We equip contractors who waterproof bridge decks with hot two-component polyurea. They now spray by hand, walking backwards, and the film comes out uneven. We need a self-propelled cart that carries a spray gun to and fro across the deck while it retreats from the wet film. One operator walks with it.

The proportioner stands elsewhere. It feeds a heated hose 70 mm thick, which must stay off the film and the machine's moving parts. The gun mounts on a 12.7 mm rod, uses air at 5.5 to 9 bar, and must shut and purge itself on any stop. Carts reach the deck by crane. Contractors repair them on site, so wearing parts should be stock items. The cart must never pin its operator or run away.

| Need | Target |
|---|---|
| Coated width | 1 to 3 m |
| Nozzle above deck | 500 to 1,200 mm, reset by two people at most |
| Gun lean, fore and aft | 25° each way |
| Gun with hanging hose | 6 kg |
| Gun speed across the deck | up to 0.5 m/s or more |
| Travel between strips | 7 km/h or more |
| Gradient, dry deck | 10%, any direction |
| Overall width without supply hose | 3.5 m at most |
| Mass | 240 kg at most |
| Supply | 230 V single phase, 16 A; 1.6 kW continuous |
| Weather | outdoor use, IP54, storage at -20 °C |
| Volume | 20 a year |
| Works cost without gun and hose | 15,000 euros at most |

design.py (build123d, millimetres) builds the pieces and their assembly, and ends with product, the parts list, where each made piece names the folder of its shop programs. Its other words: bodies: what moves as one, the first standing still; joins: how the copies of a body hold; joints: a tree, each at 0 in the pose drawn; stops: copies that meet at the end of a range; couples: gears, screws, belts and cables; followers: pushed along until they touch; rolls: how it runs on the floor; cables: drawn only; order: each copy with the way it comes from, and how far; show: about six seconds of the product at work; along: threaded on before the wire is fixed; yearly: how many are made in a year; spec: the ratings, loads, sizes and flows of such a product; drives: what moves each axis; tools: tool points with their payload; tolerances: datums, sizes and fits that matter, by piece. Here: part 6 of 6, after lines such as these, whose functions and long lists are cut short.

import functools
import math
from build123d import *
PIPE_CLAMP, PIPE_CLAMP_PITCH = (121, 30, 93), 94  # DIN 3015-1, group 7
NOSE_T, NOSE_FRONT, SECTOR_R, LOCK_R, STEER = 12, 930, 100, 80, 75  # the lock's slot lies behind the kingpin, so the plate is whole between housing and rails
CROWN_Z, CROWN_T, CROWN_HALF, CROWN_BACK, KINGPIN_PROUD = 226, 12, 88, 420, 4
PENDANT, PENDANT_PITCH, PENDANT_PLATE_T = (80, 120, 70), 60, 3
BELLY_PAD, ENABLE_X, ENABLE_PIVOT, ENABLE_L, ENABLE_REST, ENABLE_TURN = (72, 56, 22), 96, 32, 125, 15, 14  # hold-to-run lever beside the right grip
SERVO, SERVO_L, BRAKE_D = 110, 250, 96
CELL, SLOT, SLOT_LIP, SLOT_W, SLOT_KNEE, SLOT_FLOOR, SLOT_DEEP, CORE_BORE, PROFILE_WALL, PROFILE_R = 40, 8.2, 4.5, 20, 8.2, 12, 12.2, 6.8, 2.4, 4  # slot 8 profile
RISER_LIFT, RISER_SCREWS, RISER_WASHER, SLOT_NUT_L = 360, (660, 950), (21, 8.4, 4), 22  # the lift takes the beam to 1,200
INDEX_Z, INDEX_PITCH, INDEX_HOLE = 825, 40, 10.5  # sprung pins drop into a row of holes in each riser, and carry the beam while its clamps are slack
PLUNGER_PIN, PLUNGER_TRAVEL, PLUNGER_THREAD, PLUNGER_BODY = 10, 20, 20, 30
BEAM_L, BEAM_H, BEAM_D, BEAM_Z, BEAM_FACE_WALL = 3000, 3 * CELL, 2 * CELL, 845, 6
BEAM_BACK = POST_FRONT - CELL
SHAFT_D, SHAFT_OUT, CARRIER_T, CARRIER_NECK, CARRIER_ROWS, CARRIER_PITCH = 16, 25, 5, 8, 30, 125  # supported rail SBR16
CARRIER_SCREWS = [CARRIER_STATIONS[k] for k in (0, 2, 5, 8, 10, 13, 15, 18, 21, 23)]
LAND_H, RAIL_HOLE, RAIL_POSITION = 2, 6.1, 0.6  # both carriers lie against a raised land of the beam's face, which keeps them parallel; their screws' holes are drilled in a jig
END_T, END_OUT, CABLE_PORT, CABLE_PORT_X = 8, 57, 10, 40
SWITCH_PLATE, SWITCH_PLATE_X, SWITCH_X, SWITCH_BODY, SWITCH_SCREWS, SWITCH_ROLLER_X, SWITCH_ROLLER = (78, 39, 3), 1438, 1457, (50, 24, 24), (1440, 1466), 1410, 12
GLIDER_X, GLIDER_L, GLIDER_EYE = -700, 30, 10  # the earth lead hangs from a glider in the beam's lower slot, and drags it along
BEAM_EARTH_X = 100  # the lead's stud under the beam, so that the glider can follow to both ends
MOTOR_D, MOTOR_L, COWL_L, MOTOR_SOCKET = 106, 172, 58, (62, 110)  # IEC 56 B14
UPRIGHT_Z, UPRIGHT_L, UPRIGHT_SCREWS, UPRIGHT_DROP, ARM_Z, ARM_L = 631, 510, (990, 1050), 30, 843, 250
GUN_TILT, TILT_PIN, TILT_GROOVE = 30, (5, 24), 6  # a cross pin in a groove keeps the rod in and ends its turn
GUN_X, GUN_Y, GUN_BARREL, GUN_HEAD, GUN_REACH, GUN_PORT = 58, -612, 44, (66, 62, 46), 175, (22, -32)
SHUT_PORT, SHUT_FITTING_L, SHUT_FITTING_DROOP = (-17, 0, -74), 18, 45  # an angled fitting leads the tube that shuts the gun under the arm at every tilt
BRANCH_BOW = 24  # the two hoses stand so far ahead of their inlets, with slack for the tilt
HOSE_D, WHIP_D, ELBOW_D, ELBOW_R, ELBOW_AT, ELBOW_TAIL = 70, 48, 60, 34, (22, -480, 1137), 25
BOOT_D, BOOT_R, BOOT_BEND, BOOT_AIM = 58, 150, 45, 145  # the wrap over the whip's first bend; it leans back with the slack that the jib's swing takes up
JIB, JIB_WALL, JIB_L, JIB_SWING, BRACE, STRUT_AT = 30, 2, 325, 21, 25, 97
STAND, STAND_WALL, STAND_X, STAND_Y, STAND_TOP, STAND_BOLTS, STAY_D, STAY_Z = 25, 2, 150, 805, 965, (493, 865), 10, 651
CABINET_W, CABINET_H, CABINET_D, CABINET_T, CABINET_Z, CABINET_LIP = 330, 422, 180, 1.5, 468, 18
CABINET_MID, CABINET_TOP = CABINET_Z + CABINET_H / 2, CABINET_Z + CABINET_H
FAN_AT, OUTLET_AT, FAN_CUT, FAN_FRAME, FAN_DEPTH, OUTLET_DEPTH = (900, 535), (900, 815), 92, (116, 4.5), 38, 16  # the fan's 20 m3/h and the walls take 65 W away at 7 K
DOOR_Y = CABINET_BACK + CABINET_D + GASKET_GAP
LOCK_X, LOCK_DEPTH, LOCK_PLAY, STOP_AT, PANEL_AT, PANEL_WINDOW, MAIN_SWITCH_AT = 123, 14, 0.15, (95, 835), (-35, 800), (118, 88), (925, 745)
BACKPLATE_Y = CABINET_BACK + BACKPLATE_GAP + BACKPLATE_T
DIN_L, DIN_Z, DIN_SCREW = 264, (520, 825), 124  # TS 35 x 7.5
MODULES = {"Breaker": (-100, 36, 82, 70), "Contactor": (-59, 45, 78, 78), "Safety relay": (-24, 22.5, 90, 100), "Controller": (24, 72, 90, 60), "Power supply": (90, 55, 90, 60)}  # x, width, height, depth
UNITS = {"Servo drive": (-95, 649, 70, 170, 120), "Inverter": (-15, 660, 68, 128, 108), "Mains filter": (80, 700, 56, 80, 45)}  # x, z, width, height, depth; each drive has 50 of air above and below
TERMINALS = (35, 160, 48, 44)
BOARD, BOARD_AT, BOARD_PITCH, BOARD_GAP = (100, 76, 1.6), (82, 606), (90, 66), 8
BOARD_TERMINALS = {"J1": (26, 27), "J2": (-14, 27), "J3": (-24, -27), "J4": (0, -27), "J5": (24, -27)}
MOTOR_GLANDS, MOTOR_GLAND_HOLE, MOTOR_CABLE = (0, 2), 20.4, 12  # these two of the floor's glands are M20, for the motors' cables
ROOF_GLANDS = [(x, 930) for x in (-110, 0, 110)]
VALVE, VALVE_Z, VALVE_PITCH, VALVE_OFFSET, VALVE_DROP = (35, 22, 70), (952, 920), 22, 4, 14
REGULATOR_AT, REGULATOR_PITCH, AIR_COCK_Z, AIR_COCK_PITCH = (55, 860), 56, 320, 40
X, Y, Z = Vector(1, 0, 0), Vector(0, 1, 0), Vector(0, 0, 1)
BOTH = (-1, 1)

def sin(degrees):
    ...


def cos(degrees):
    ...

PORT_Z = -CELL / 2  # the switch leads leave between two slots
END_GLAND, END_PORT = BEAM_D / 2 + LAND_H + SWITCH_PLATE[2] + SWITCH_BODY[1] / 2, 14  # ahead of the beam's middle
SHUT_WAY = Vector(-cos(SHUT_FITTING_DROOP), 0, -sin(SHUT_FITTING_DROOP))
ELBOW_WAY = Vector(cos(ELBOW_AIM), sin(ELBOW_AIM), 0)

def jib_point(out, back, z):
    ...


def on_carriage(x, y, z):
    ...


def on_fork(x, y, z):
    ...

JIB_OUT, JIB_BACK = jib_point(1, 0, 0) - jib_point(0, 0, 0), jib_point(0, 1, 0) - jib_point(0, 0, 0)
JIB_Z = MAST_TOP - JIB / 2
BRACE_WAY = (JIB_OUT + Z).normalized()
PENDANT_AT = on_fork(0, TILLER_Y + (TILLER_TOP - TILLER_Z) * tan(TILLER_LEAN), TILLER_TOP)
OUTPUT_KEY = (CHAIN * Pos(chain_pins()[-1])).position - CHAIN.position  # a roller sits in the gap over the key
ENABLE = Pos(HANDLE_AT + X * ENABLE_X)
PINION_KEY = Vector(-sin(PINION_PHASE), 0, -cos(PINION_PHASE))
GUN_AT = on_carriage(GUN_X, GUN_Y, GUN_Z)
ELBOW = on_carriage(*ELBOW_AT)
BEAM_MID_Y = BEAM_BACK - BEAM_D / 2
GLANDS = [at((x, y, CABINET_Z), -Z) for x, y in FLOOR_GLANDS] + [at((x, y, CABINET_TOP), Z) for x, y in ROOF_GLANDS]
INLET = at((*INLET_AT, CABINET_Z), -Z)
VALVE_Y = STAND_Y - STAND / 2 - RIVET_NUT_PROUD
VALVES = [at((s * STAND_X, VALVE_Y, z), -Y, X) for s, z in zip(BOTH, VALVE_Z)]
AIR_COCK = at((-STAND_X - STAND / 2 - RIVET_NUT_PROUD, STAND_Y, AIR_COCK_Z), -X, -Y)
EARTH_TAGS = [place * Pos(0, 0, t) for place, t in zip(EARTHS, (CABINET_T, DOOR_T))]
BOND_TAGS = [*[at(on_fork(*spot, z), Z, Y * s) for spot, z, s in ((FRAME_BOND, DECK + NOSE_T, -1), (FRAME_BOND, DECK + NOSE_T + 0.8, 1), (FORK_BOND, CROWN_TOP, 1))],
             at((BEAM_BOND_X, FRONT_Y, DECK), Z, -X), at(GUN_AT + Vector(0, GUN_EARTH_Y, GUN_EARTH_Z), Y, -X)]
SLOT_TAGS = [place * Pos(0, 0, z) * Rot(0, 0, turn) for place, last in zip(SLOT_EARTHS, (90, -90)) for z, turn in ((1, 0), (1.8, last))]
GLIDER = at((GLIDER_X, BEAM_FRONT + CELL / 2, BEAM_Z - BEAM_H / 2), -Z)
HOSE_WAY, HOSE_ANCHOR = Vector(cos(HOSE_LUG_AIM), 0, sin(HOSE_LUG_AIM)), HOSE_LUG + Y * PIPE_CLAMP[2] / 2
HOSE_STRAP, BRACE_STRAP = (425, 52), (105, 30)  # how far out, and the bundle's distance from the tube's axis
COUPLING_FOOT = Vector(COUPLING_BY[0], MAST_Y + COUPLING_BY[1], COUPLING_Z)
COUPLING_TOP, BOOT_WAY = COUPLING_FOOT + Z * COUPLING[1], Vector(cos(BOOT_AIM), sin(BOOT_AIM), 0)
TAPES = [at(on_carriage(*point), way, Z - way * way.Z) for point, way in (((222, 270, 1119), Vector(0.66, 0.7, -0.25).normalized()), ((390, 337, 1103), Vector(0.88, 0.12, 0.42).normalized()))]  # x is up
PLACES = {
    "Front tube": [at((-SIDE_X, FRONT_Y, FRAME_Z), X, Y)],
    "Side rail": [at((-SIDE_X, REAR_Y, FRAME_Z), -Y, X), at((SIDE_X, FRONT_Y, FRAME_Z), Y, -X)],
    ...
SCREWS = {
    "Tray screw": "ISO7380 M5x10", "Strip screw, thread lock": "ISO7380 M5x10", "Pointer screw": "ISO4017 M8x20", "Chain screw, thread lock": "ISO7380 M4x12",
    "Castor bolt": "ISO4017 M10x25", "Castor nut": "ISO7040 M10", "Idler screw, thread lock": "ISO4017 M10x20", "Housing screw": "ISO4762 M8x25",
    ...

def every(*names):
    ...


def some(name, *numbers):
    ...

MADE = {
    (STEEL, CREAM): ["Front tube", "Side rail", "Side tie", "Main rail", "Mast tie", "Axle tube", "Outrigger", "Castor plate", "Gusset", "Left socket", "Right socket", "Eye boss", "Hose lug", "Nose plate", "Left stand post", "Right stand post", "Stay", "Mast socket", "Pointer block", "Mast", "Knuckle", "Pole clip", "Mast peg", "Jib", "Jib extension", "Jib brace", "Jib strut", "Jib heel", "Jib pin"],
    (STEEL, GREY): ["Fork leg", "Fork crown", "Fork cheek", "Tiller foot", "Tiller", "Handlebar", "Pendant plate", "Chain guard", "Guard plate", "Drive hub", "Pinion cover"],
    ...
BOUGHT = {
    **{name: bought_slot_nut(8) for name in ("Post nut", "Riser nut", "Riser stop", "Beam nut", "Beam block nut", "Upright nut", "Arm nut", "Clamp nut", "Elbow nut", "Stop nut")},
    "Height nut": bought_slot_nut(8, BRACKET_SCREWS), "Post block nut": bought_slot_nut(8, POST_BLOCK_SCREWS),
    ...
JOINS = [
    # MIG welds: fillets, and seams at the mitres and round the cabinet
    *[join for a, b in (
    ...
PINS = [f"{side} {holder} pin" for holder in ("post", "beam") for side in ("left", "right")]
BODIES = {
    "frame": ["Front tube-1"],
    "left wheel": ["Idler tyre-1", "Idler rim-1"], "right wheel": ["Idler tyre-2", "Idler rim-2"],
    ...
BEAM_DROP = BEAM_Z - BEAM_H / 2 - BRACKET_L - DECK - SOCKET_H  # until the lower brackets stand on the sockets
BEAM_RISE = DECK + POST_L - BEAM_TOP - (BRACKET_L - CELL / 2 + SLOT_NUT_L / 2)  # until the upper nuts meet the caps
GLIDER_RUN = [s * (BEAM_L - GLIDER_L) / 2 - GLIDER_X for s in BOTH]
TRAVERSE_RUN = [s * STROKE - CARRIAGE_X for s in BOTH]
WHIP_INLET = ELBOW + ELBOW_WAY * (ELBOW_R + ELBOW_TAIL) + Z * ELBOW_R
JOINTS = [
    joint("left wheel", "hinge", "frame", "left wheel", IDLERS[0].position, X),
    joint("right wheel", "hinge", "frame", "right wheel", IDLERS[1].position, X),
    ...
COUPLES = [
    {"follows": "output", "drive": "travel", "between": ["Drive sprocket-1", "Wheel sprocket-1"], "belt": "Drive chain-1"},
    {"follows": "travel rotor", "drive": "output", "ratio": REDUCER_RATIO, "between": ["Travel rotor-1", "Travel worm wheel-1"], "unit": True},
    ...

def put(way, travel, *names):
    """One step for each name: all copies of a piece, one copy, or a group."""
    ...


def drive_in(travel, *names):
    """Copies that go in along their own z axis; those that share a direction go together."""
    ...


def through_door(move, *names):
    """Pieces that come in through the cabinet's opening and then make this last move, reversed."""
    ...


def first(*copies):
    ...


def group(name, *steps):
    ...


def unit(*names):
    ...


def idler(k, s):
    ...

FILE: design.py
def upright(k, s):
    """Post and riser are put together on the bench; the nuts stay where they are pushed."""
    def own(*names):
        return [f"{name}-{k}" for name in names]

    def both(name):
        return some(name, k, k + 2)

    return [*group(f"riser {k}", first(*own("Riser")), put(-Z, 50, *own("Riser stop")), drive_in(20, *own("Riser stop screw, thread lock")), put(Z, 350, *both("Riser nut"), *both("Height nut")),
                   drive_in(25, *own("Riser cap", "Riser cap screw, thread lock"))),
            *group(f"upright {k}", first(*own("Post")), put(-Z, 200, *both("Post nut")[::-1]), put(Z, 200, *own("Post block nut", "Post cap")), put(-Y, 20, f"@riser {k}"), drive_in(65, *both("Riser washer"), *both("Riser screw")),
                   put(X * s, 20, *own("Post plunger block")), drive_in(45, *some("Post block screw", 2 * k - 1, 2 * k)), put(X * s, 60, own("Index plunger", "Index plunger pin"))),
            *put(Z, 200, f"@upright {k}")]


# Each weldment is coated before its plugs, bushes and fittings go on
ORDER = [
    *group("chassis", first("Front tube-1"), put(Z, 80, "Side rail", "Main rail", "Side tie", "Mast tie", "Axle tube", "Nose plate", "Left socket", "Right socket", "Eye boss", "Mast socket", "Pointer block"),
           put(Y, 20, "Hose lug"), put(Z, 100, "Outrigger"), put(-Z, 30, "Castor plate"), put(Z, 130, "Gusset"), put(-X, 40, "Left stand post"), put(X, 40, "Right stand post"), put(Z, 400, "Stay-1", "Stay-2"), drive_in(15, "Socket nut", "Mast nut")),
    *first("@chassis"),
    *drive_in(40, "Rail plug", "Stand plug", "Stand nut", "Eye bolt"), *put(Z, 120, "Tray"), *drive_in(20, "Tray screw"), *put(-Z, 10, "Earthing strip"), *drive_in(20, "Strip screw, thread lock"),
    *idler(1, -1), *idler(2, 1), *drive_in(40, "Castor bolt"), *drive_in(16, "Castor nut"),
    *group("head", first("Head housing-1"), put(-Z, 40, ["Kingpin bearing cup-1", "Kingpin bearing cone-1"], "Kingpin seal")),
    *put(Z, 40, "@head"), *drive_in(40, "Housing screw"),
    *group("drive wheel", first("Drive hub-1"), put(X, 70, unit("Drive tyre", "Drive disc"), ["Wheel bearing outer ring-2", "Wheel bearing inner ring-2"]), put(-X, 80, "Hub spacer", ["Wheel bearing outer ring-1", "Wheel bearing inner ring-1"], "Wheel sprocket"),
           drive_in(35, "Sprocket screw, thread lock", "Disc screw, thread lock"), put(X, 110, "Drive axle"), drive_in(20, "Side spacer")),
    *group("travel gearmotor", first(*unit("Travel gearbox", "Travel motor", "Travel rotor", "Travel worm wheel", "Brake release")),
           group("output shaft", first("Output shaft-1"), put(OUTPUT_KEY.normalized(), 20, "Output key", "Sprocket key"), put(-X, 40, "Drive sprocket"), drive_in(20, "Set screw, thread lock-1")),
           put(-X, 120, "@output shaft"), drive_in(25, "Output washer", "Output screw, thread lock")),
    *group("fork", first("Fork crown-1"), put(-Z, 30, "Fork cheek"), put(Z, 30, "Kingpin", "Guard plate", "@travel gearmotor"), drive_in(35, "Gearbox washer", "Gearbox screw, thread lock"),
           put(-Z, 220, "@drive wheel"), drive_in(35, "Axle screw, thread lock"), [{"put": ["Drive chain-1"], "in_place": "opened"}], put(-X, 60, "Chain guard"), drive_in(20, "Guard screw, thread lock")),

    *put(-Z, 140, "@fork"), {"put": ["Lock post-1"], "path": [[0, 0, -45], [0, CROWN_BACK, 0]]}, *put(Z, 50, ["Kingpin bearing cup-2", "Kingpin bearing cone-2"], "Kingpin nut-1", "Kingpin nut-2", "Dust cap", "Lock washer", unit("Steering lock stud", "Steering lock lever")),
    *group("tiller", first("Tiller foot-1"), put(Z, 20, "Tiller"), put(X, 480, "Handlebar"), put(Z, 20, "Pendant plate"), put(X, 160, unit("Enabling switch", "Enabling lever")),
           drive_in(120, "Grip"), put(Z, 20, unit("Pendant", "Pendant stop button", "Belly button")), drive_in(20, "Pendant screw")),
    *put(Y, 120, "@tiller"), *drive_in(30, "Tiller screw"), *put(Z, 20, some("Bond terminal", 1, 3, 4), "Bond terminal-2", some("Bond screw, thread lock", 1, 2, 3)),
    *group("backplate", first("Backplate-1"), put(Y, 20, "DIN rail"), drive_in(15, "DIN screw"), put(X, 300, *MODULES, "Terminal strip"), put(Y, 20, *UNITS), drive_in(15, "Unit screw", "Board spacer", "Interface board", "Board screw")),
    *group("cabinet", first("Cabinet-1"), put(-Z, 30, "Cabinet floor"), put(Z, 30, "Cabinet roof"), put(-Y, 20, "Backplate standoff"), put(-Z, 20, "Earth stud-1"), through_door((0, 0, -25), "Roof nut"), through_door((25, 0, 0), "Hinge nut"),
           through_door((-20, 12, 0), some("Cabinet nut", 3, 4)), through_door((20, 12, 0), some("Cabinet nut", 1, 2)), through_door((0, 0, 30), "Earth terminal-1", "Earth nut-1"),
           drive_in(20, "Cable gland", "Motor gland", "Mains inlet"), through_door((0, 0, 25), "Inlet nut", "Motor gland nut", every("Gland nut")[:-len(ROOF_GLANDS)]), through_door((0, 0, -25), every("Gland nut")[-len(ROOF_GLANDS):]),
           put(Y, 200, "@backplate"), drive_in(200, "Backplate screw"), put(X, 30, "Main switch knob"), through_door((-22, 0, 0), "Main switch"), drive_in(45, "Filter fan", "Outlet filter"), put(Z, 20, "Air regulator"), drive_in(50, "Regulator screw, thread lock")),
    *put(Y, 20, "@cabinet"), *drive_in(45, "Cabinet screw"),
    *group("door", first("Door-1"), put(Y, 20, "Earth stud-2"), put(-Y, 20, "Door gasket", "Earth terminal-2", "Earth nut-2"), put(Y, 20, every("Cabinet hinge leaf", "Door hinge leaf")), drive_in(15, "Door hinge screw, thread lock"),
           put(-Y, 60, "Stop button contacts"), put(Y, 40, "Stop button", "Operator panel", unit("Door lock", "Door lock knob")), put(-Y, 30, "Panel screw", "Door lock nut", "Door lock tongue", "Tongue screw")),
    {"put": ["@door"], "path": [[-6.5, 0, 0], [0, 80, 0]]}, *drive_in(20, "Cabinet hinge screw"),
    *put(-Y, 20, unit("Gun valve", "Gun valve coil"), unit("Air valve", "Air valve coil")), *drive_in(40, "Valve screw"), *drive_in(60, "Air cock", "Air cock screw"),
    *group("mast", first("Mast-1"), put(-Y, 20, "Knuckle"), put(-X, 20, "Pole clip"), put(X, 20, "Mast peg"), drive_in(25, "Jib bush", "Mast plug")),
    *put(Z, 650, "@mast"), *drive_in(30, "Mast screw"), *drive_in(1060, "Cable pole"), *drive_in(20, "Pole screw", "Pole plug"),
    *put(Y, 60, "Hose coupling"), {"put": ["Mast strap-1"], "in_place": "tied"},
    *group("jib", first("Jib-1"), put(-Z, 20, "Jib strut", "Jib brace", "Jib heel"), put(Z, 90, "Jib pin"), put(JIB_BACK, 20, "Jib extension"), drive_in(80, "Extension sleeve", "Extension bolt", "Extension nut"), drive_in(20, "Jib plug", "Jib nut"),
           put(-JIB_BACK, 20, "Jib chain"), drive_in(20, "Chain screw, thread lock-2"), [{"put": [copy], "in_place": "tied"} for copy in unit("Hose strap", "Brace strap", "Cable tie")]),
    *put(Z, 56, "@jib"),
    *drive_in(120, "Pointer"), *drive_in(30, "Pointer screw"), *put(X, 20, "Pointer chain"), *drive_in(20, "Chain screw, thread lock-1"), {"put": ["Pointer tape-1"], "in_place": "wound"},
    *upright(1, -1), *upright(2, 1), *drive_in(70, "Post bolt"), *drive_in(30, "Socket washer", "Socket screw", "Post screw"),
    *put(-Y, 40, "Riser tie"), *drive_in(70, "Tie washer", "Tie screw, thread lock"),
    *group("carriage", first("Carriage plate-1"), put(-Y, 20, unit("Traverse gearbox", "Traverse motor", "Traverse motor cowl", "Traverse rotor", "Traverse worm wheel")), drive_in(30, "Flange screw, thread lock"),
           put(-Y, 20, "Hood standoff"), drive_in(35, "Standoff screw, thread lock"), put(Y, 20, "Switch cam"), put(-Y, 20, "Buffer bar"), drive_in(35, "Cam screw, thread lock", "Bar screw, thread lock", "Buffer"),
           put(Y, 20, "Eccentric bush"), put(Y, 40, every("Track roller", "Track roller inner ring"), "Roller washer"), drive_in(65, "Roller bolt"), drive_in(20, "Roller nut"),
           group("pinion shaft", first("Pinion shaft-1"), put(PINION_KEY, 15, "Worm wheel key", "Pinion key")), put(Y, 170, "@pinion shaft"), drive_in(20, "Pinion shaft washer", "Pinion shaft screw, thread lock"),
           drive_in(25, "Wiper felt", "Wiper plate", "Wiper screw, thread lock")),
    *group("beam", first("Beam-1"), put(-X, 1700, "Slot earth nut-1", "Earth glider"),
           put(-X, 1200, "Beam nut-1", "Beam nut-3", some("Beam block nut", 1, 2)), put(X, 1200, "Beam nut-2", "Beam nut-4", some("Beam block nut", 3, 4)),
           put(-X, 1600, *some("Rack nut", 4, 3, 2, 1)), put(X, 1600, *some("Rack nut", 5, 6, 7, 8)), put(-X, 100, "Switch nut-1", "Switch nut-2"), put(X, 100, "Switch nut-3", "Switch nut-4"),
           put(-Y, 20, *[[f"Shaft carrier-{k}", f"Guide shaft-{k}"] for k in (1, 2)]),
           drive_in(20, "Carrier screw, thread lock"), put(Z, 20, "Rack"), drive_in(30, "Rack screw, thread lock"), put(-X, 560, "@carriage"), put(Y, 40, "Pinion"), drive_in(20, "Set screw, thread lock-2"),
           put(Y, 70, "Pinion cover"), drive_in(20, "Cover screw, thread lock"),
           put(-Y, 20, "Switch plate", every("Limit switch", "Limit switch roller")), drive_in(40, "Switch screw"), put(-X, 30, "End plate-1"), put(X, 30, "End plate-2"), drive_in(30, "End screw, thread lock", "End grommet", "Beam grommet"),
           drive_in(20, "End buffer", "End buffer screw, thread lock", "Beam bracket"), drive_in(25, "Beam screw"), put(Y, 20, "Beam plunger block"), drive_in(60, "Beam block screw"),
           drive_in(20, "Contact washer-1", "Slot earth terminal-1", "Slot earth terminal-2", "Slot earth screw, thread lock-1")),
    *put(-Y, 70, "@beam"), *drive_in(25, "Height screw"), *put(X, 60, ["Index plunger-3", "Index plunger pin-3"]), *put(-X, 60, ["Index plunger-4", "Index plunger pin-4"]),
    *group("gun holder", first("Gun upright-1"), put(-Z, 420, "Upright nut-2", "Upright nut-1", "Arm nut-2", "Arm nut-1", "Slot earth nut-2"), put(Z, 60, "Elbow nut", "Stop nut"), drive_in(20, "Stop screw, thread lock"), put(Y, 20, "Hood"), put(Y, 20, "Gun plate"), drive_in(30, "Upright screw"),
           group("arm", first("Gun arm-1"), put(-Y, 260, "Arm nut-3", "Arm nut-4", "Clamp nut-2", "Clamp nut-1"), drive_in(20, "Arm bracket"), drive_in(25, "Arm screw-3", "Arm screw-4"), put(Z, 20, "Gun clamp"), drive_in(70, "Clamp screw")),
           put(-Y, 20, "@arm"), drive_in(25, "Arm screw-1", "Arm screw-2"), put(X, 20, "Hose elbow"),
           drive_in(25, "Elbow screw", "Contact washer-2", "Slot earth terminal-3", "Slot earth terminal-4", "Slot earth screw, thread lock-2")),
    *put(-Y, 150, "@gun holder"), *drive_in(35, "Hood screw"),
    *put(X, 50, "Gun rod"), *put(-Y, 40, "Tilt pin"), *put(X, 50, "Spray gun"), *put(-Z, 20, "Spray gun nozzle"), *drive_in(40, "Pinch screw", "Set screw, thread lock-3", "Bond terminal-5", "Bond screw, thread lock-4"),
    *put(Y, 60, *every("Pipe clamp half")), *drive_in(110, "Pipe clamp screw"),
    *[{"put": [copy], "in_place": "tied"} for copy in every("Hose tape")],  # once hoses and cables are laid
    *put(Z, 300, every("Tool case", "Tool case latch")),
]


def run(d, finish, *stops):
    """A hose or cable through (body, point, direction) stops; a stop that gives no direction lies in line with its neighbours."""
    points, through = [Vector(stop[1]) for stop in stops], []
    for k, (body, _, *way) in enumerate(stops):
        steps = [(b - a).normalized() for a, b in zip(points[max(k - 1, 0):k + 1], points[max(k, 1):k + 2])]
        through.append([body, [round(v, 1) for v in points[k]], [round(v, 3) for v in (Vector(way[0]) if way else sum(steps, Vector())).normalized()]])
    return {"d": d, "finish": finish, "through": through}


def on(body, *points):
    return [(body, point) for point in points]


def backward(stops):
    return [(body, point, *[-Vector(v) for v in way]) for body, point, *way in stops[::-1]]


def terminal(name, along, side=-1):
    """Where a wire leaves a unit on the backplate, toward the door; side is its upper or lower row."""
    if name in UNITS:
        x, z, _, high, deep = UNITS[name]
        return [("frame", (x + along, BACKPLATE_Y + deep, z + side * (high / 2 - 24)), Y)]
    if name == "Interface board":
        x, y = BOARD_TERMINALS[along]
        return [("frame", (BOARD_AT[0] - x, BACKPLATE_Y + BOARD_GAP + BOARD[2], BOARD_AT[1] + y), Y)]
    (x, _, high, deep), z = (MODULES[name], DIN_Z[1]) if name in MODULES else (TERMINALS, DIN_Z[0])
    return [("frame", (x + along, BACKPLATE_Y + 0.7 * deep, z + side * (high / 2 - 6)), Y)]


def strip(x, side=-1):
    return terminal("Terminal strip", x - TERMINALS[0], side)


def motor_plug(name, along):
    """A drive's plugs for its motor lie in its underside."""
    x, z, _, high, deep = UNITS[name]
    return [("frame", (x + along, BACKPLATE_Y + deep - 16, z - high / 2 + 13), -Z)]


def wire(d, finish, start, end, depth):
    """A wire in the cabinet: out from one terminal, across at this depth, and in to the other."""
    (body, a, _), (other, b, _) = start[-1], end[-1]
    a, b = Vector(a), Vector(b)
    across = Vector(b.X - a.X, 0, b.Z - a.Z)
    y, bend = BACKPLATE_Y + depth, min(across.length / 2, 5 * d)
    tops = [Vector(a.X, y, a.Z) + across.normalized() * s for s in sorted({bend, across.length - bend})]
    rises = [[("frame", (p.X, y - bend, p.Z), Y * way)] if y - bend - p.Y > 3 else [] for p, way in ((a, 1), (b, -1))]
    return run(d, finish, *start, *rises[0], *[("frame", p, across) for p in tops], *rises[1], *backward(end))


def through_gland(k, end, *by):
    """From a terminal, by these points, out through a gland of the cabinet."""
    place, (_, point, _) = GLANDS[k], end[-1]
    out, y = place.z_axis.direction, max(place.position.Y, point[1] + 32)
    turn = [("frame", (point[0], y, point[2] + out.Z * 32), out)] if abs(point[2] - place.position.Z) > 150 else []
    return [*end, *turn, *on("frame", *by), ("frame", place.position - out * 8, out), ("frame", place.position + out * 24, out)]


def gun_port(x, y, z, way):
    return "gun", GUN_AT + Vector(x, y, z), way


def valve_port(k, side, up):
    return "frame", (VALVES[k] * Pos(side * (VALVE[0] / 2 + 14), up, VALVE[1] / 2)).position, X * side


def switch_lead(k, s):
    """From the cabinet to a limit switch, inside the beam and round its end plate."""
    tip, out, inside, bend, gland = SWITCH_X + SWITCH_BODY[0] / 2 + 20, BEAM_L / 2 + END_T + 3, BEAM_MID_Y - END_PORT, (END_GLAND - END_PORT) / 2, GLANDS[k].position
    return run(5, WHITE, *through_gland(k, strip(gland.X)), *on("frame", (gland.X - 10, 850, 370), (-98 + 4 * s, 640, 300), (-112 + 4 * s, 430, 330), (-130 + 4 * s, 300, 560)),
               ("beam", (s * CABLE_PORT_X, BEAM_BACK + 12, BEAM_Z + PORT_Z), -Y), ("beam", (s * CABLE_PORT_X, BEAM_BACK - 14, BEAM_Z + PORT_Z), -Y), ("beam", (s * (CABLE_PORT_X + 36), BEAM_MID_Y, BEAM_Z - 12), X * s),
               ("beam", (s * 400, inside, BEAM_Z), X * s), ("beam", (s * out, inside, BEAM_Z), X * s), ("beam", (s * (out + bend), inside - bend, BEAM_Z), -Y),
               *[("beam", (s * x, BEAM_MID_Y - END_GLAND, BEAM_Z), -X * s) for x in (out, tip)])


def beside_whip(back, drop):
    """Up the mast, along the brace and through both straps of the jib."""
    foot = (PLACES["Brace strap"][0] * Pos(drop, -BRACE_STRAP[1] - back, 0)).position
    return [*on("frame", (-72 + drop, 508 - back, 1010), (-54 + drop, 486 - back, 1100), (-58 + drop, 462 - back, 1220)), ("jib", foot, BRACE_WAY), ("jib", foot + BRACE_WAY * 200, BRACE_WAY),
            ("jib", jib_point(HOSE_STRAP[0], JIB - HOSE_STRAP[1] + 2 * drop, JIB_Z - 29 + abs(drop) / 3), JIB_OUT)]


def in_tapes(angle, out=WHIP_D / 2 + 4.5):
    """Along the whip's loop and under both tapes, so far out from its middle."""
    return [(body, (place * Rot(0, 0, angle) * Pos(out, 0, 0)).position, -place.z_axis.direction) for body, place in zip(("far tape", "near tape"), TAPES[::-1])]


TAN, ORANGE, BLUE, BLACK, WHITE, BROWN, EARTH, GREEN, CONTROL = "#8b7f5e fabric", "#f26a2e fabric", "#2f7fd0 plastic", "black rubber", "#e2e0d6 plastic", "#6b4a2b plastic", "#8fae2a plastic", "#4a6b45 plastic", "#27408b plastic"
WHIP_END, INLET_Z = ELBOW - Z * 25, 12 - GUN_REACH + GUN_HEAD[2] + 22
MOTOR_PLUGS = [(PLACES["Travel motor"][0] * Pos(-SERVO / 2 - 17, s * 20, SERVO_L - 87)).position for s in (1, -1)]
TRAVERSE_PLUG = (PLACES["Traverse motor"][0] * Pos(MOTOR_SOCKET[0] + 4, 0, MOTOR_SOCKET[1])).position
COCK_PORTS = [("frame", (AIR_COCK * Pos(s * 28, 0, 14)).position, -Y * s) for s in BOTH]
REGULATOR_PORTS = [("frame", (REGULATOR_AT[0] + s * 41, REGULATOR_AT[1] - 11, CABINET_TOP + 28), X * s) for s in BOTH]
EARTH_ENDS = [(body, (place * Pos(19, 0, 3)).position, place.x_axis.direction)
              for body, place in zip(("frame", "door", "frame", "frame", "fork", "frame", "gun", "beam", "beam", "upright", "upright"), EARTH_TAGS + BOND_TAGS + SLOT_TAGS)]
GLIDER_HOLE = (GLIDER * Pos(0, 0, GLIDER_EYE)).position
BOOT = [("frame", COUPLING_TOP, Z), ("frame", COUPLING_TOP + (Z * sin(BOOT_BEND) + BOOT_WAY * (1 - cos(BOOT_BEND))) * BOOT_R, BOOT_WAY * sin(BOOT_BEND) + Z * cos(BOOT_BEND))]

# Supply rails
#   230 V AC, 16 A: inlet - terminal strip - main switch - 30 mA breaker - filter - contactor and power supply.
#   230 V AC behind the contactor: servo drive (8 A, 24 A peak) and inverter (2.4 A).
#   24 V DC, 4 A: power supply - controller, operator panel and safety relay; the filter fan (3 W) through the terminal strip.
#   24 V behind the safety relay, 1.7 A: interface board, contactor coil, and the inverter's brake relay.
#   Earth: inlet - terminal strip - studs of cabinet and door, backplate through the rail, and a wire to the nose plate and on to the fork.
#     Against static: front tube - beam - the green lead through its glider - gun upright - gun.
# Loads and inputs
#   Travel motor: servo drive, 4 x 1.5 mm2 with a pair for the brake (24 V 0.8 A, interface board J5); the fourth core earths the motor. Its encoder: servo drive, a cable of its own.
#   Traverse motor, brake (24 V 0.5 A) and encoder: inverter, one shielded hybrid cable along the whip. The inverter turns the carriage round by the encoder, short of the limit switches.
#   Limit switches: through the terminal strip straight to the inverter, which drops the brake when one opens.
#   Gun valve (5/2, shuts the gun at rest) and air valve (3/2, open at rest), each 24 V 3 W: interface board J3 and J4, set by the controller through J2.
#   The pendant's knob and switch: controller inputs, through the terminal strip. Pressure switch: controller input, a cable of its own.
#   Enabling lever and belly button: through the pendant's cable and the terminal strip to the servo drive's safe inputs. With the lever let go or clenched, the cart only creeps
#     at spraying pace, 0.1 m/s at most. With it held in the middle it runs up to 8 km/h away from the operator and 4 toward him; the belly button stops it at any speed.
# Stop circuit: the two stop buttons lie in series in both channels of the safety relay. It opens both torque-off inputs of each drive, and drops the contactor and the switched 24 V:
#   both brakes close and the gun shuts. The air valve falls open, so air stays on to shut and purge the gun. The panel resets the relay, but only if the contactor's mirror contact has closed.
CABLES = [
    # Heated hose through its clamp on the frame, whip, and the three branches to the gun
    run(HOSE_D, TAN, *on("frame", (-1945, 1845, HOSE_D / 2), (-1600, 1660, HOSE_D / 2), (-1280, 1390, HOSE_D / 2), (-960, 1220, HOSE_D / 2), (-770, 930, 55), (-640, 670, 100)),
        *[("frame", HOSE_ANCHOR + HOSE_WAY * s * PIPE_CLAMP[1], HOSE_WAY) for s in BOTH], *on("frame", (-335, 614, 435), (-205, 632, 689), (-116, 645, 915)), ("frame", COUPLING_FOOT, Z)),
    run(WHIP_D, TAN, *BOOT, ("jib", jib_point(190, 150, 1677), JIB_OUT - JIB_BACK * 0.45 + Z * 0.25),
        ("jib", jib_point(HOSE_STRAP[0], JIB - HOSE_STRAP[1] - 2, JIB_Z + 4), JIB_OUT - JIB_BACK * 0.15 - Z * 0.4), ("jib", jib_point(645, -45, 1478), JIB_OUT * 0.8 - Z), *in_tapes(0, 0), ("upright", WHIP_INLET, -ELBOW_WAY)),
    *[run(20, TAN, ("upright", WHIP_END + X * s * 14 + Y * 6, -Z), gun_port(s * GUN_PORT[0], GUN_PORT[1] - BRANCH_BOW, 10, -Z), gun_port(s * GUN_PORT[0], GUN_PORT[1], INLET_Z, -Z)) for s in BOTH],
    run(12, TAN, ("upright", WHIP_END - Y * 16, -Z), gun_port(0, GUN_PORT[1] - 20, 10, -Z), gun_port(0, GUN_PORT[1] - 3, INLET_Z, -Z)),
    # Air: from the hose's air line through cock, regulator and both valves to the gun's cylinder
    run(8, BLUE, ("frame", (-385, 640, 355), Y), ("frame", (-290, 840, 325)), ("frame", (-220, 880, AIR_COCK_Z), X), *backward(COCK_PORTS[:1])),
    run(8, BLUE, COCK_PORTS[1], ("frame", (-140, 738, 335), X), ("frame", (-100, 765, 440), Z), ("frame", (-95, 780, 820), Z), ("frame", (-50, 815, 912)), *backward(REGULATOR_PORTS[:1])),
    run(8, BLUE, REGULATOR_PORTS[1], ("frame", (182, REGULATOR_AT[1] - 11, VALVE_Z[1]), X), ("frame", (215, 815, VALVE_Z[1]), -Y), *backward([valve_port(1, 1, 0)])),
    run(8, BLUE, valve_port(1, -1, 2), *backward([valve_port(0, 1, 0)])),
    run(9, BLUE, valve_port(0, -1, 26), ("frame", (-250, 770, 925), -Z), ("frame", (-175, 735, 880), X), ("frame", (-86, 570, 945)), *beside_whip(0, 6), ("jib", jib_point(580, -62, 1490)), ("jib", on_carriage(580, 200, 1400), -Z),
        ("far tape", on_carriage(632, 300, 1197), -Z), ("far tape", on_carriage(508, 380, 1020), -X), in_tapes(22)[0], ("near tape", on_carriage(285, 200, 1100), (-0.25, -1, 0)),
        ("upright", on_carriage(205, -470, 1095), (0.1, -1, -0.5)), ("gun", GUN_AT + Vector(185, 30, 95), -Z),
        gun_port(GUN_BARREL / 2 + 12, 0, 8, -X)),
    run(9, "#22506e plastic", valve_port(0, -1, 2), ("frame", (-213, 768, 923), -Z), ("frame", (-180, 754, 893), X), ("frame", (-98, 575, 955)), *beside_whip(0, -6), ("jib", jib_point(630, -52, 1448)),
        *in_tapes(0), ("upright", on_carriage(-8, -370, 1185), (-0.3, -1, -0.1)), ("upright", on_carriage(-40, -455, 1115), (-0.5, -0.6, -2)), ("upright", on_carriage(-100, -520, 830), -Z), ("gun", GUN_AT + Vector(-115, 0, -125), (1, 0, 0.3)), gun_port(*(SHUT_WAY * SHUT_FITTING_L + SHUT_PORT), -SHUT_WAY)),
    # Mains cord, motors, pendant, switches and valves
    run(10, BLACK, *on("frame", (-1900, 1500, 5), (-975, 952, 5), (-500, 975, 5), (-300, 900, 120), (-60, 860, 300), (70, 880, 310)), ("frame", INLET.position - Z * 62, Z)),
    run(6, BROWN, ("frame", INLET.position + Z * 14, Z), ("frame", (101, 905, 502), -X), *backward(strip(76))),
    run(MOTOR_CABLE, BLACK, *through_gland(0, motor_plug("Servo drive", -18)), ("frame", (-85, 1050, 385), Y), ("fork", on_fork(-10, 20, 410)), ("fork", on_fork(5, 170, 425)), ("fork", MOTOR_PLUGS[0], Z)),
    run(7, BLACK, *through_gland(1, motor_plug("Servo drive", 18)), ("frame", (-40, 1040, 395), Y), ("fork", on_fork(25, 20, 420)), ("fork", on_fork(45, 170, 430)), ("fork", MOTOR_PLUGS[1], Z)),
    run(MOTOR_CABLE, BLACK, *through_gland(2, motor_plug("Inverter", 0)), *on("frame", (-70, 880, 385), (-150, 745, 440), (-135, 660, 610), (-92, 590, 800)), *beside_whip(10, 0), ("jib", jib_point(626, -34, 1446)),
        *in_tapes(-22, (WHIP_D + MOTOR_CABLE) / 2), ("near tape", on_carriage(130, -30, 1065), (-0.6, -1, -0.3)), ("carriage", on_carriage(-30, -150, 1040), (-1, -0.45, 0)),
        ("carriage", TRAVERSE_PLUG + Vector(-46, 46, 0), -Y), ("carriage", TRAVERSE_PLUG, X)),
    run(8, BLACK, *through_gland(3, strip(95)), ("frame", (90, 1050, 380), Y), *on("fork", on_fork(100, 60, 340), on_fork(112, 290, 330), on_fork(92, 400, 430), on_fork(0, 440, 700), on_fork(0, 445, 890)),
        ("fork", PENDANT_AT + Vector(0, -PENDANT[1] / 2 - 18, PENDANT_PLATE_T + 25), Y)),
    run(5, BLACK, ("fork", ENABLE.position + Vector(-16, -ENABLE_PIVOT, 0), -X), ("fork", ENABLE.position + Vector(-46, -24, 40), Z), ("fork", PENDANT_AT + Vector(66, -20, 4), Z), ("fork", PENDANT_AT + Vector(PENDANT[0] / 2, -20, 30), -X)),
    switch_lead(4, -1), switch_lead(5, 1),
    *[run(5, BLACK, *through_gland(k, terminal("Interface board", port), *by), ("frame", (s * (STAND_X - 20), 900, z + 85), (s * 0.3, -1, 0.6)), ("frame", (s * STAND_X, 820, z + 112), -Y), ("frame", (s * STAND_X, VALVE_Y - VALVE[1] / 2, z + VALVE[2] / 2 + 33), -Z))
      for k, port, s, z, by in zip((7, 9), ("J3", "J4"), BOTH, VALVE_Z, ([(60, 930, 735), (-85, 930, 800)], [(100, 930, 780)]))],
    run(5, BLACK, *through_gland(8, terminal("Controller", -24, -1)), ("frame", (27, 895, CABINET_TOP + 78), (0.8, -1, 0)), ("frame", (*REGULATOR_AT, CABINET_TOP + 42), -Z)),
    # Wiring of the cabinet: power, controls, then the stop circuit
    *[wire(d, finish, terminal(*start), terminal(*end), depth) for d, finish, start, end, depth in (
        (6, BROWN, ("Breaker", 0), ("Mains filter", 14, 1), 108), (6, BROWN, ("Mains filter", -14, 1), ("Contactor", 14), 115), (4, BROWN, ("Mains filter", -14), ("Power supply", 14), 70),
        (6, BROWN, ("Contactor", -14), ("Servo drive", 18, 1), 140), (5, BROWN, ("Contactor", 0), ("Inverter", 18, 1), 128),
        (3, CONTROL, ("Power supply", 0, 1), ("Controller", 24, 1), 72), (3, CONTROL, ("Power supply", 16, 1), ("Safety relay", 8, 1), 90),
        (4, CONTROL, ("Controller", 28), ("Interface board", "J2"), 78), (4, CONTROL, ("Controller", -14), ("Servo drive", -24, 1), 134), (3, CONTROL, ("Controller", 0), ("Inverter", -4, 1), 122),
        (6, CONTROL, ("Controller", 12), ("Terminal strip", 1, 1), 70), (3, CONTROL, ("Interface board", "J5"), ("Servo drive", -12), 138),
        (4, CONTROL, ("Terminal strip", -28, 1), ("Inverter", 0), 124), (4, CONTROL, ("Terminal strip", -52, 1), ("Servo drive", 18), 133),
        (3, CONTROL, ("Safety relay", 8), ("Terminal strip", 12, 1), 130), (3, CONTROL, ("Safety relay", 3), ("Interface board", "J1"), 120),
        (3, CONTROL, ("Safety relay", -8, 1), ("Contactor", 8, 1), 90), (3, CONTROL, ("Contactor", -10, 1), ("Safety relay", -3, 1), 100),  # coil, and mirror contact
        (4, CONTROL, ("Safety relay", -8), ("Servo drive", -4, 1), 139), (4, CONTROL, ("Safety relay", -3), ("Inverter", -20, 1), 124))],  # torque off
    run(6, BROWN, *strip(108, 1), ("frame", (114, 912, 605), Z), ("frame", (CABINET_W / 2 - 26, MAIN_SWITCH_AT[0], MAIN_SWITCH_AT[1] - 22), Z)),
    run(6, BROWN, ("frame", (CABINET_W / 2 - 26, MAIN_SWITCH_AT[0], MAIN_SWITCH_AT[1] + 22), Z), ("frame", (100, 944, 806), -X), ("frame", (-55, 944, 858), -X), *backward(terminal("Breaker", 0, 1))),
    # The leads to the door hang in loops beside its hinges
    run(4, CONTROL, *terminal("Safety relay", 3, 1), ("frame", (-45, 952, 866), -X), ("frame", (-112, 952, 866), -X), ("frame", (-140, 952, 835), -Z), ("frame", (-140, 952, 802), -Z), ("frame", (-140, 969, 785), Y),
        ("door", (-140, 986, 802), Z), ("door", (-140, 986, 835), Z), ("door", (-112, 986, 862), X), ("door", (25, 986, 862), X), ("door", (STOP_AT[0] - 18, DOOR_Y - 24, STOP_AT[1]), X)),
    run(4, CONTROL, *terminal("Controller", -10, 1), ("frame", (-20, 960, 856), -X), ("frame", (-100, 960, 852), -X), ("frame", (-126, 957, 822), -Z), ("frame", (-126, 957, 770), -Z), ("frame", (-126, 972, 755), Y),
        ("door", (-126, 987, 772), Z), ("door", (PANEL_AT[0] - PANEL_WINDOW[0] / 2, DOOR_Y - 14, PANEL_AT[1]), X)),
    *[run(2, finish, ("frame", (CABINET_W / 2 - FAN_DEPTH, FAN_AT[0] + y, FAN_AT[1] + 25), -X), *backward(strip(x, 1))) for finish, y, x in (("#b3261e plastic", 19, 72), (CONTROL, 25, 64))],
    # Earth
    run(4, EARTH, *strip(-40), ("frame", (-70, 895, 500), (-1, 0.4, 0)), ("frame", (-118, 920, 488), -X), *backward(EARTH_ENDS[:1])),
    run(4, EARTH, *strip(-40, 1), ("frame", (-85, 895, 532), -X), ("frame", (-147, 912, 555), Z), ("frame", (-147, 935, 585), Y), ("frame", (-147, 958, 558), -Z), ("door", (-134, 978, 532), (0.6, 1, 0)), *backward(EARTH_ENDS[1:2])),
    run(4, EARTH, *through_gland(6, strip(50)), ("frame", (57, 935, 305), -Z), *backward(EARTH_ENDS[2:3])),
    run(4, EARTH, EARTH_ENDS[3], ("frame", (62, 1075, 345)), ("fork", on_fork(55, 0, 400), Y), ("fork", on_fork(88, 130, 370)), ("fork", on_fork(78, 175, 280), -Z), *backward(EARTH_ENDS[4:5])),
    run(3, GREEN, EARTH_ENDS[8], ("beam", (BEAM_EARTH_X - 30, -70, 805)), ("beam", (-330, -25, 815), -X), ("frame", (-394, -8, 720), -Z), *on("frame", (-390, -8, 500), (-355, -30, 400), (-344, -42, 338), (-322, -62, 284)), *backward(EARTH_ENDS[5:6])),
    run(3, GREEN, EARTH_ENDS[7], ("beam", (BEAM_EARTH_X - 150, GLIDER_HOLE.Y, 780), -X), ("glider", GLIDER_HOLE, -X), ("glider", GLIDER_HOLE - Vector(18, 0, 30), -Z),
        ("glider", (-842, -165, 525)), ("upright", on_carriage(99, -405, 567)), *backward(EARTH_ENDS[9:10])),
    run(3, GREEN, EARTH_ENDS[10], ("upright", on_carriage(25, -460, 720)), gun_port(-33, 28, -1, (0, -0.8, 1)), *backward(EARTH_ENDS[6:7])),
    # The soft wrap on the whip, above its coupling
    run(BOOT_D, ORANGE, *BOOT),
]


DRAGGED = {"traverse": 2300, "jib swing": 110, "near tape": 55, "far tape": 110, "glider": 1400}


product = {
    "name": "Bridge deck coating spray cart (three-wheeled outdoor crossbeam robot)",
    "yearly": 20,
    "pieces": {**{name: {"folder": name.lower().replace(" ", "_"), "material": material, "finish": finish} for (material, finish), names in MADE.items() for name in names},
               **{name: {"bought": size, "finish": "stainless steel" if "A2" in size else "zinc flake steel"} for name, size in SCREWS.items()}, **BOUGHT},
    "bodies": BODIES,
    "joins": JOINS,
    "joints": JOINTS,
    "stops": [*[{"joint": "steering", "at": s * STEER, "between": ["Steering lock stud-1", "Nose plate-1"]} for s in BOTH],
              {"joint": "lift", "at": 0, "between": ["Riser-1", "Front tube-1"]}, {"joint": "lift", "at": RISER_LIFT, "between": ["Riser stop-1", "Riser nut-1"]},
              *[{"joint": "traverse", "at": end, "between": [f"Buffer-{k}", f"End buffer-{k}"]} for k, end in enumerate(TRAVERSE_RUN, 1)],
              *[{"joint": "glider", "at": end, "between": ["Earth glider-1", f"End plate-{k}"]} for k, end in enumerate(GLIDER_RUN, 1)],
              {"joint": "beam height", "at": -BEAM_DROP, "between": ["Beam bracket-1", "Left socket-1"]}, {"joint": "beam height", "at": BEAM_RISE, "between": ["Height nut-3", "Riser cap-1"]},
              {"joint": "gun height", "at": -UPRIGHT_DROP, "between": ["Stop screw, thread lock-1", "Hood-1"]},
              *[{"joint": "gun angle", "at": s * GUN_TILT, "between": ["Tilt pin-1", "Gun clamp-1"]} for s in BOTH]],
    "couples": COUPLES,
    "followers": [{"joint": name, "between": [f"Limit switch roller-{k + 1}", "Switch cam-1"], "toward": -1} for k, name in enumerate(("left switch", "right switch"))],
    "rolls": {"along": [0, 1, 0], "wheels": [["left wheel", "Idler tyre-1"], ["right wheel", "Idler tyre-2"], ["travel", "Drive tyre-1"]], "driven_by": "travel"},
    # Travel: 3.8 N m x 10 x 0.87 x 23/17 x 0.97, and 1,275 degrees a second is 8 km/h at 2,875 rpm of the motor. Traverse: 0.61 N m x 15 x 0.75 on a pinion of 60, and 0.6 m/s at 51 Hz.
    "drives": [{"joint": "travel", "by": ["Travel motor-1", "Travel rotor-1"], "rated": 43, "peak": 110, "speed": 1275, "brake": True},
               {"joint": "traverse", "by": ["Traverse motor-1", "Traverse rotor-1"], "rated": 228, "peak": 400, "speed": 600, "brake": True}],
    "tools": [{"on": "Spray gun nozzle-1", "at": list(GUN_AT - Z * GUN_REACH), "payload_kg": 6}],
    "tolerances": {"Beam": {"general": "ISO 2768-mK", "datums": [[-BEAM_D / 2, 0.7 * CELL, BEAM_L / 2], [0, BEAM_H / 2, BEAM_L / 2], [-BEAM_D / 2 + 1, CELL / 2, 0]],
                            "features": [{"at": [2 - BEAM_D / 2, s * CELL + k * CARRIER_ROWS / 2, z], "d": 5, "position": RAIL_POSITION} for z in CARRIER_SCREWS for s in BOTH for k in BOTH]}},
    "cables": CABLES,
    "order": ORDER,
    "show": [{"move": {**DRAGGED, "travel": 60}, "seconds": 3.9, "steady": True}, {"move": {"travel": 170, "steering": 8, "gun angle": 12}, "seconds": 0.8},
             {"move": {**dict.fromkeys(DRAGGED, 0), "travel": 230, "steering": 0}, "seconds": 3.9, "steady": True}, {"move": dict.fromkeys(PINS[:2], PLUNGER_TRAVEL), "seconds": 0.2},
             {"move": {"lift": 6 * INDEX_PITCH, "gun height": 120, "gun angle": 0}, "seconds": 1}, {"move": dict.fromkeys(PINS[:2], 0), "seconds": 0.2}],
    "spec": {"grams": 213000, "volts": 230, "watts": 1600, "ip": 54, "use": "outdoor"},  # coating and air run only in the hoses and in bought units
}
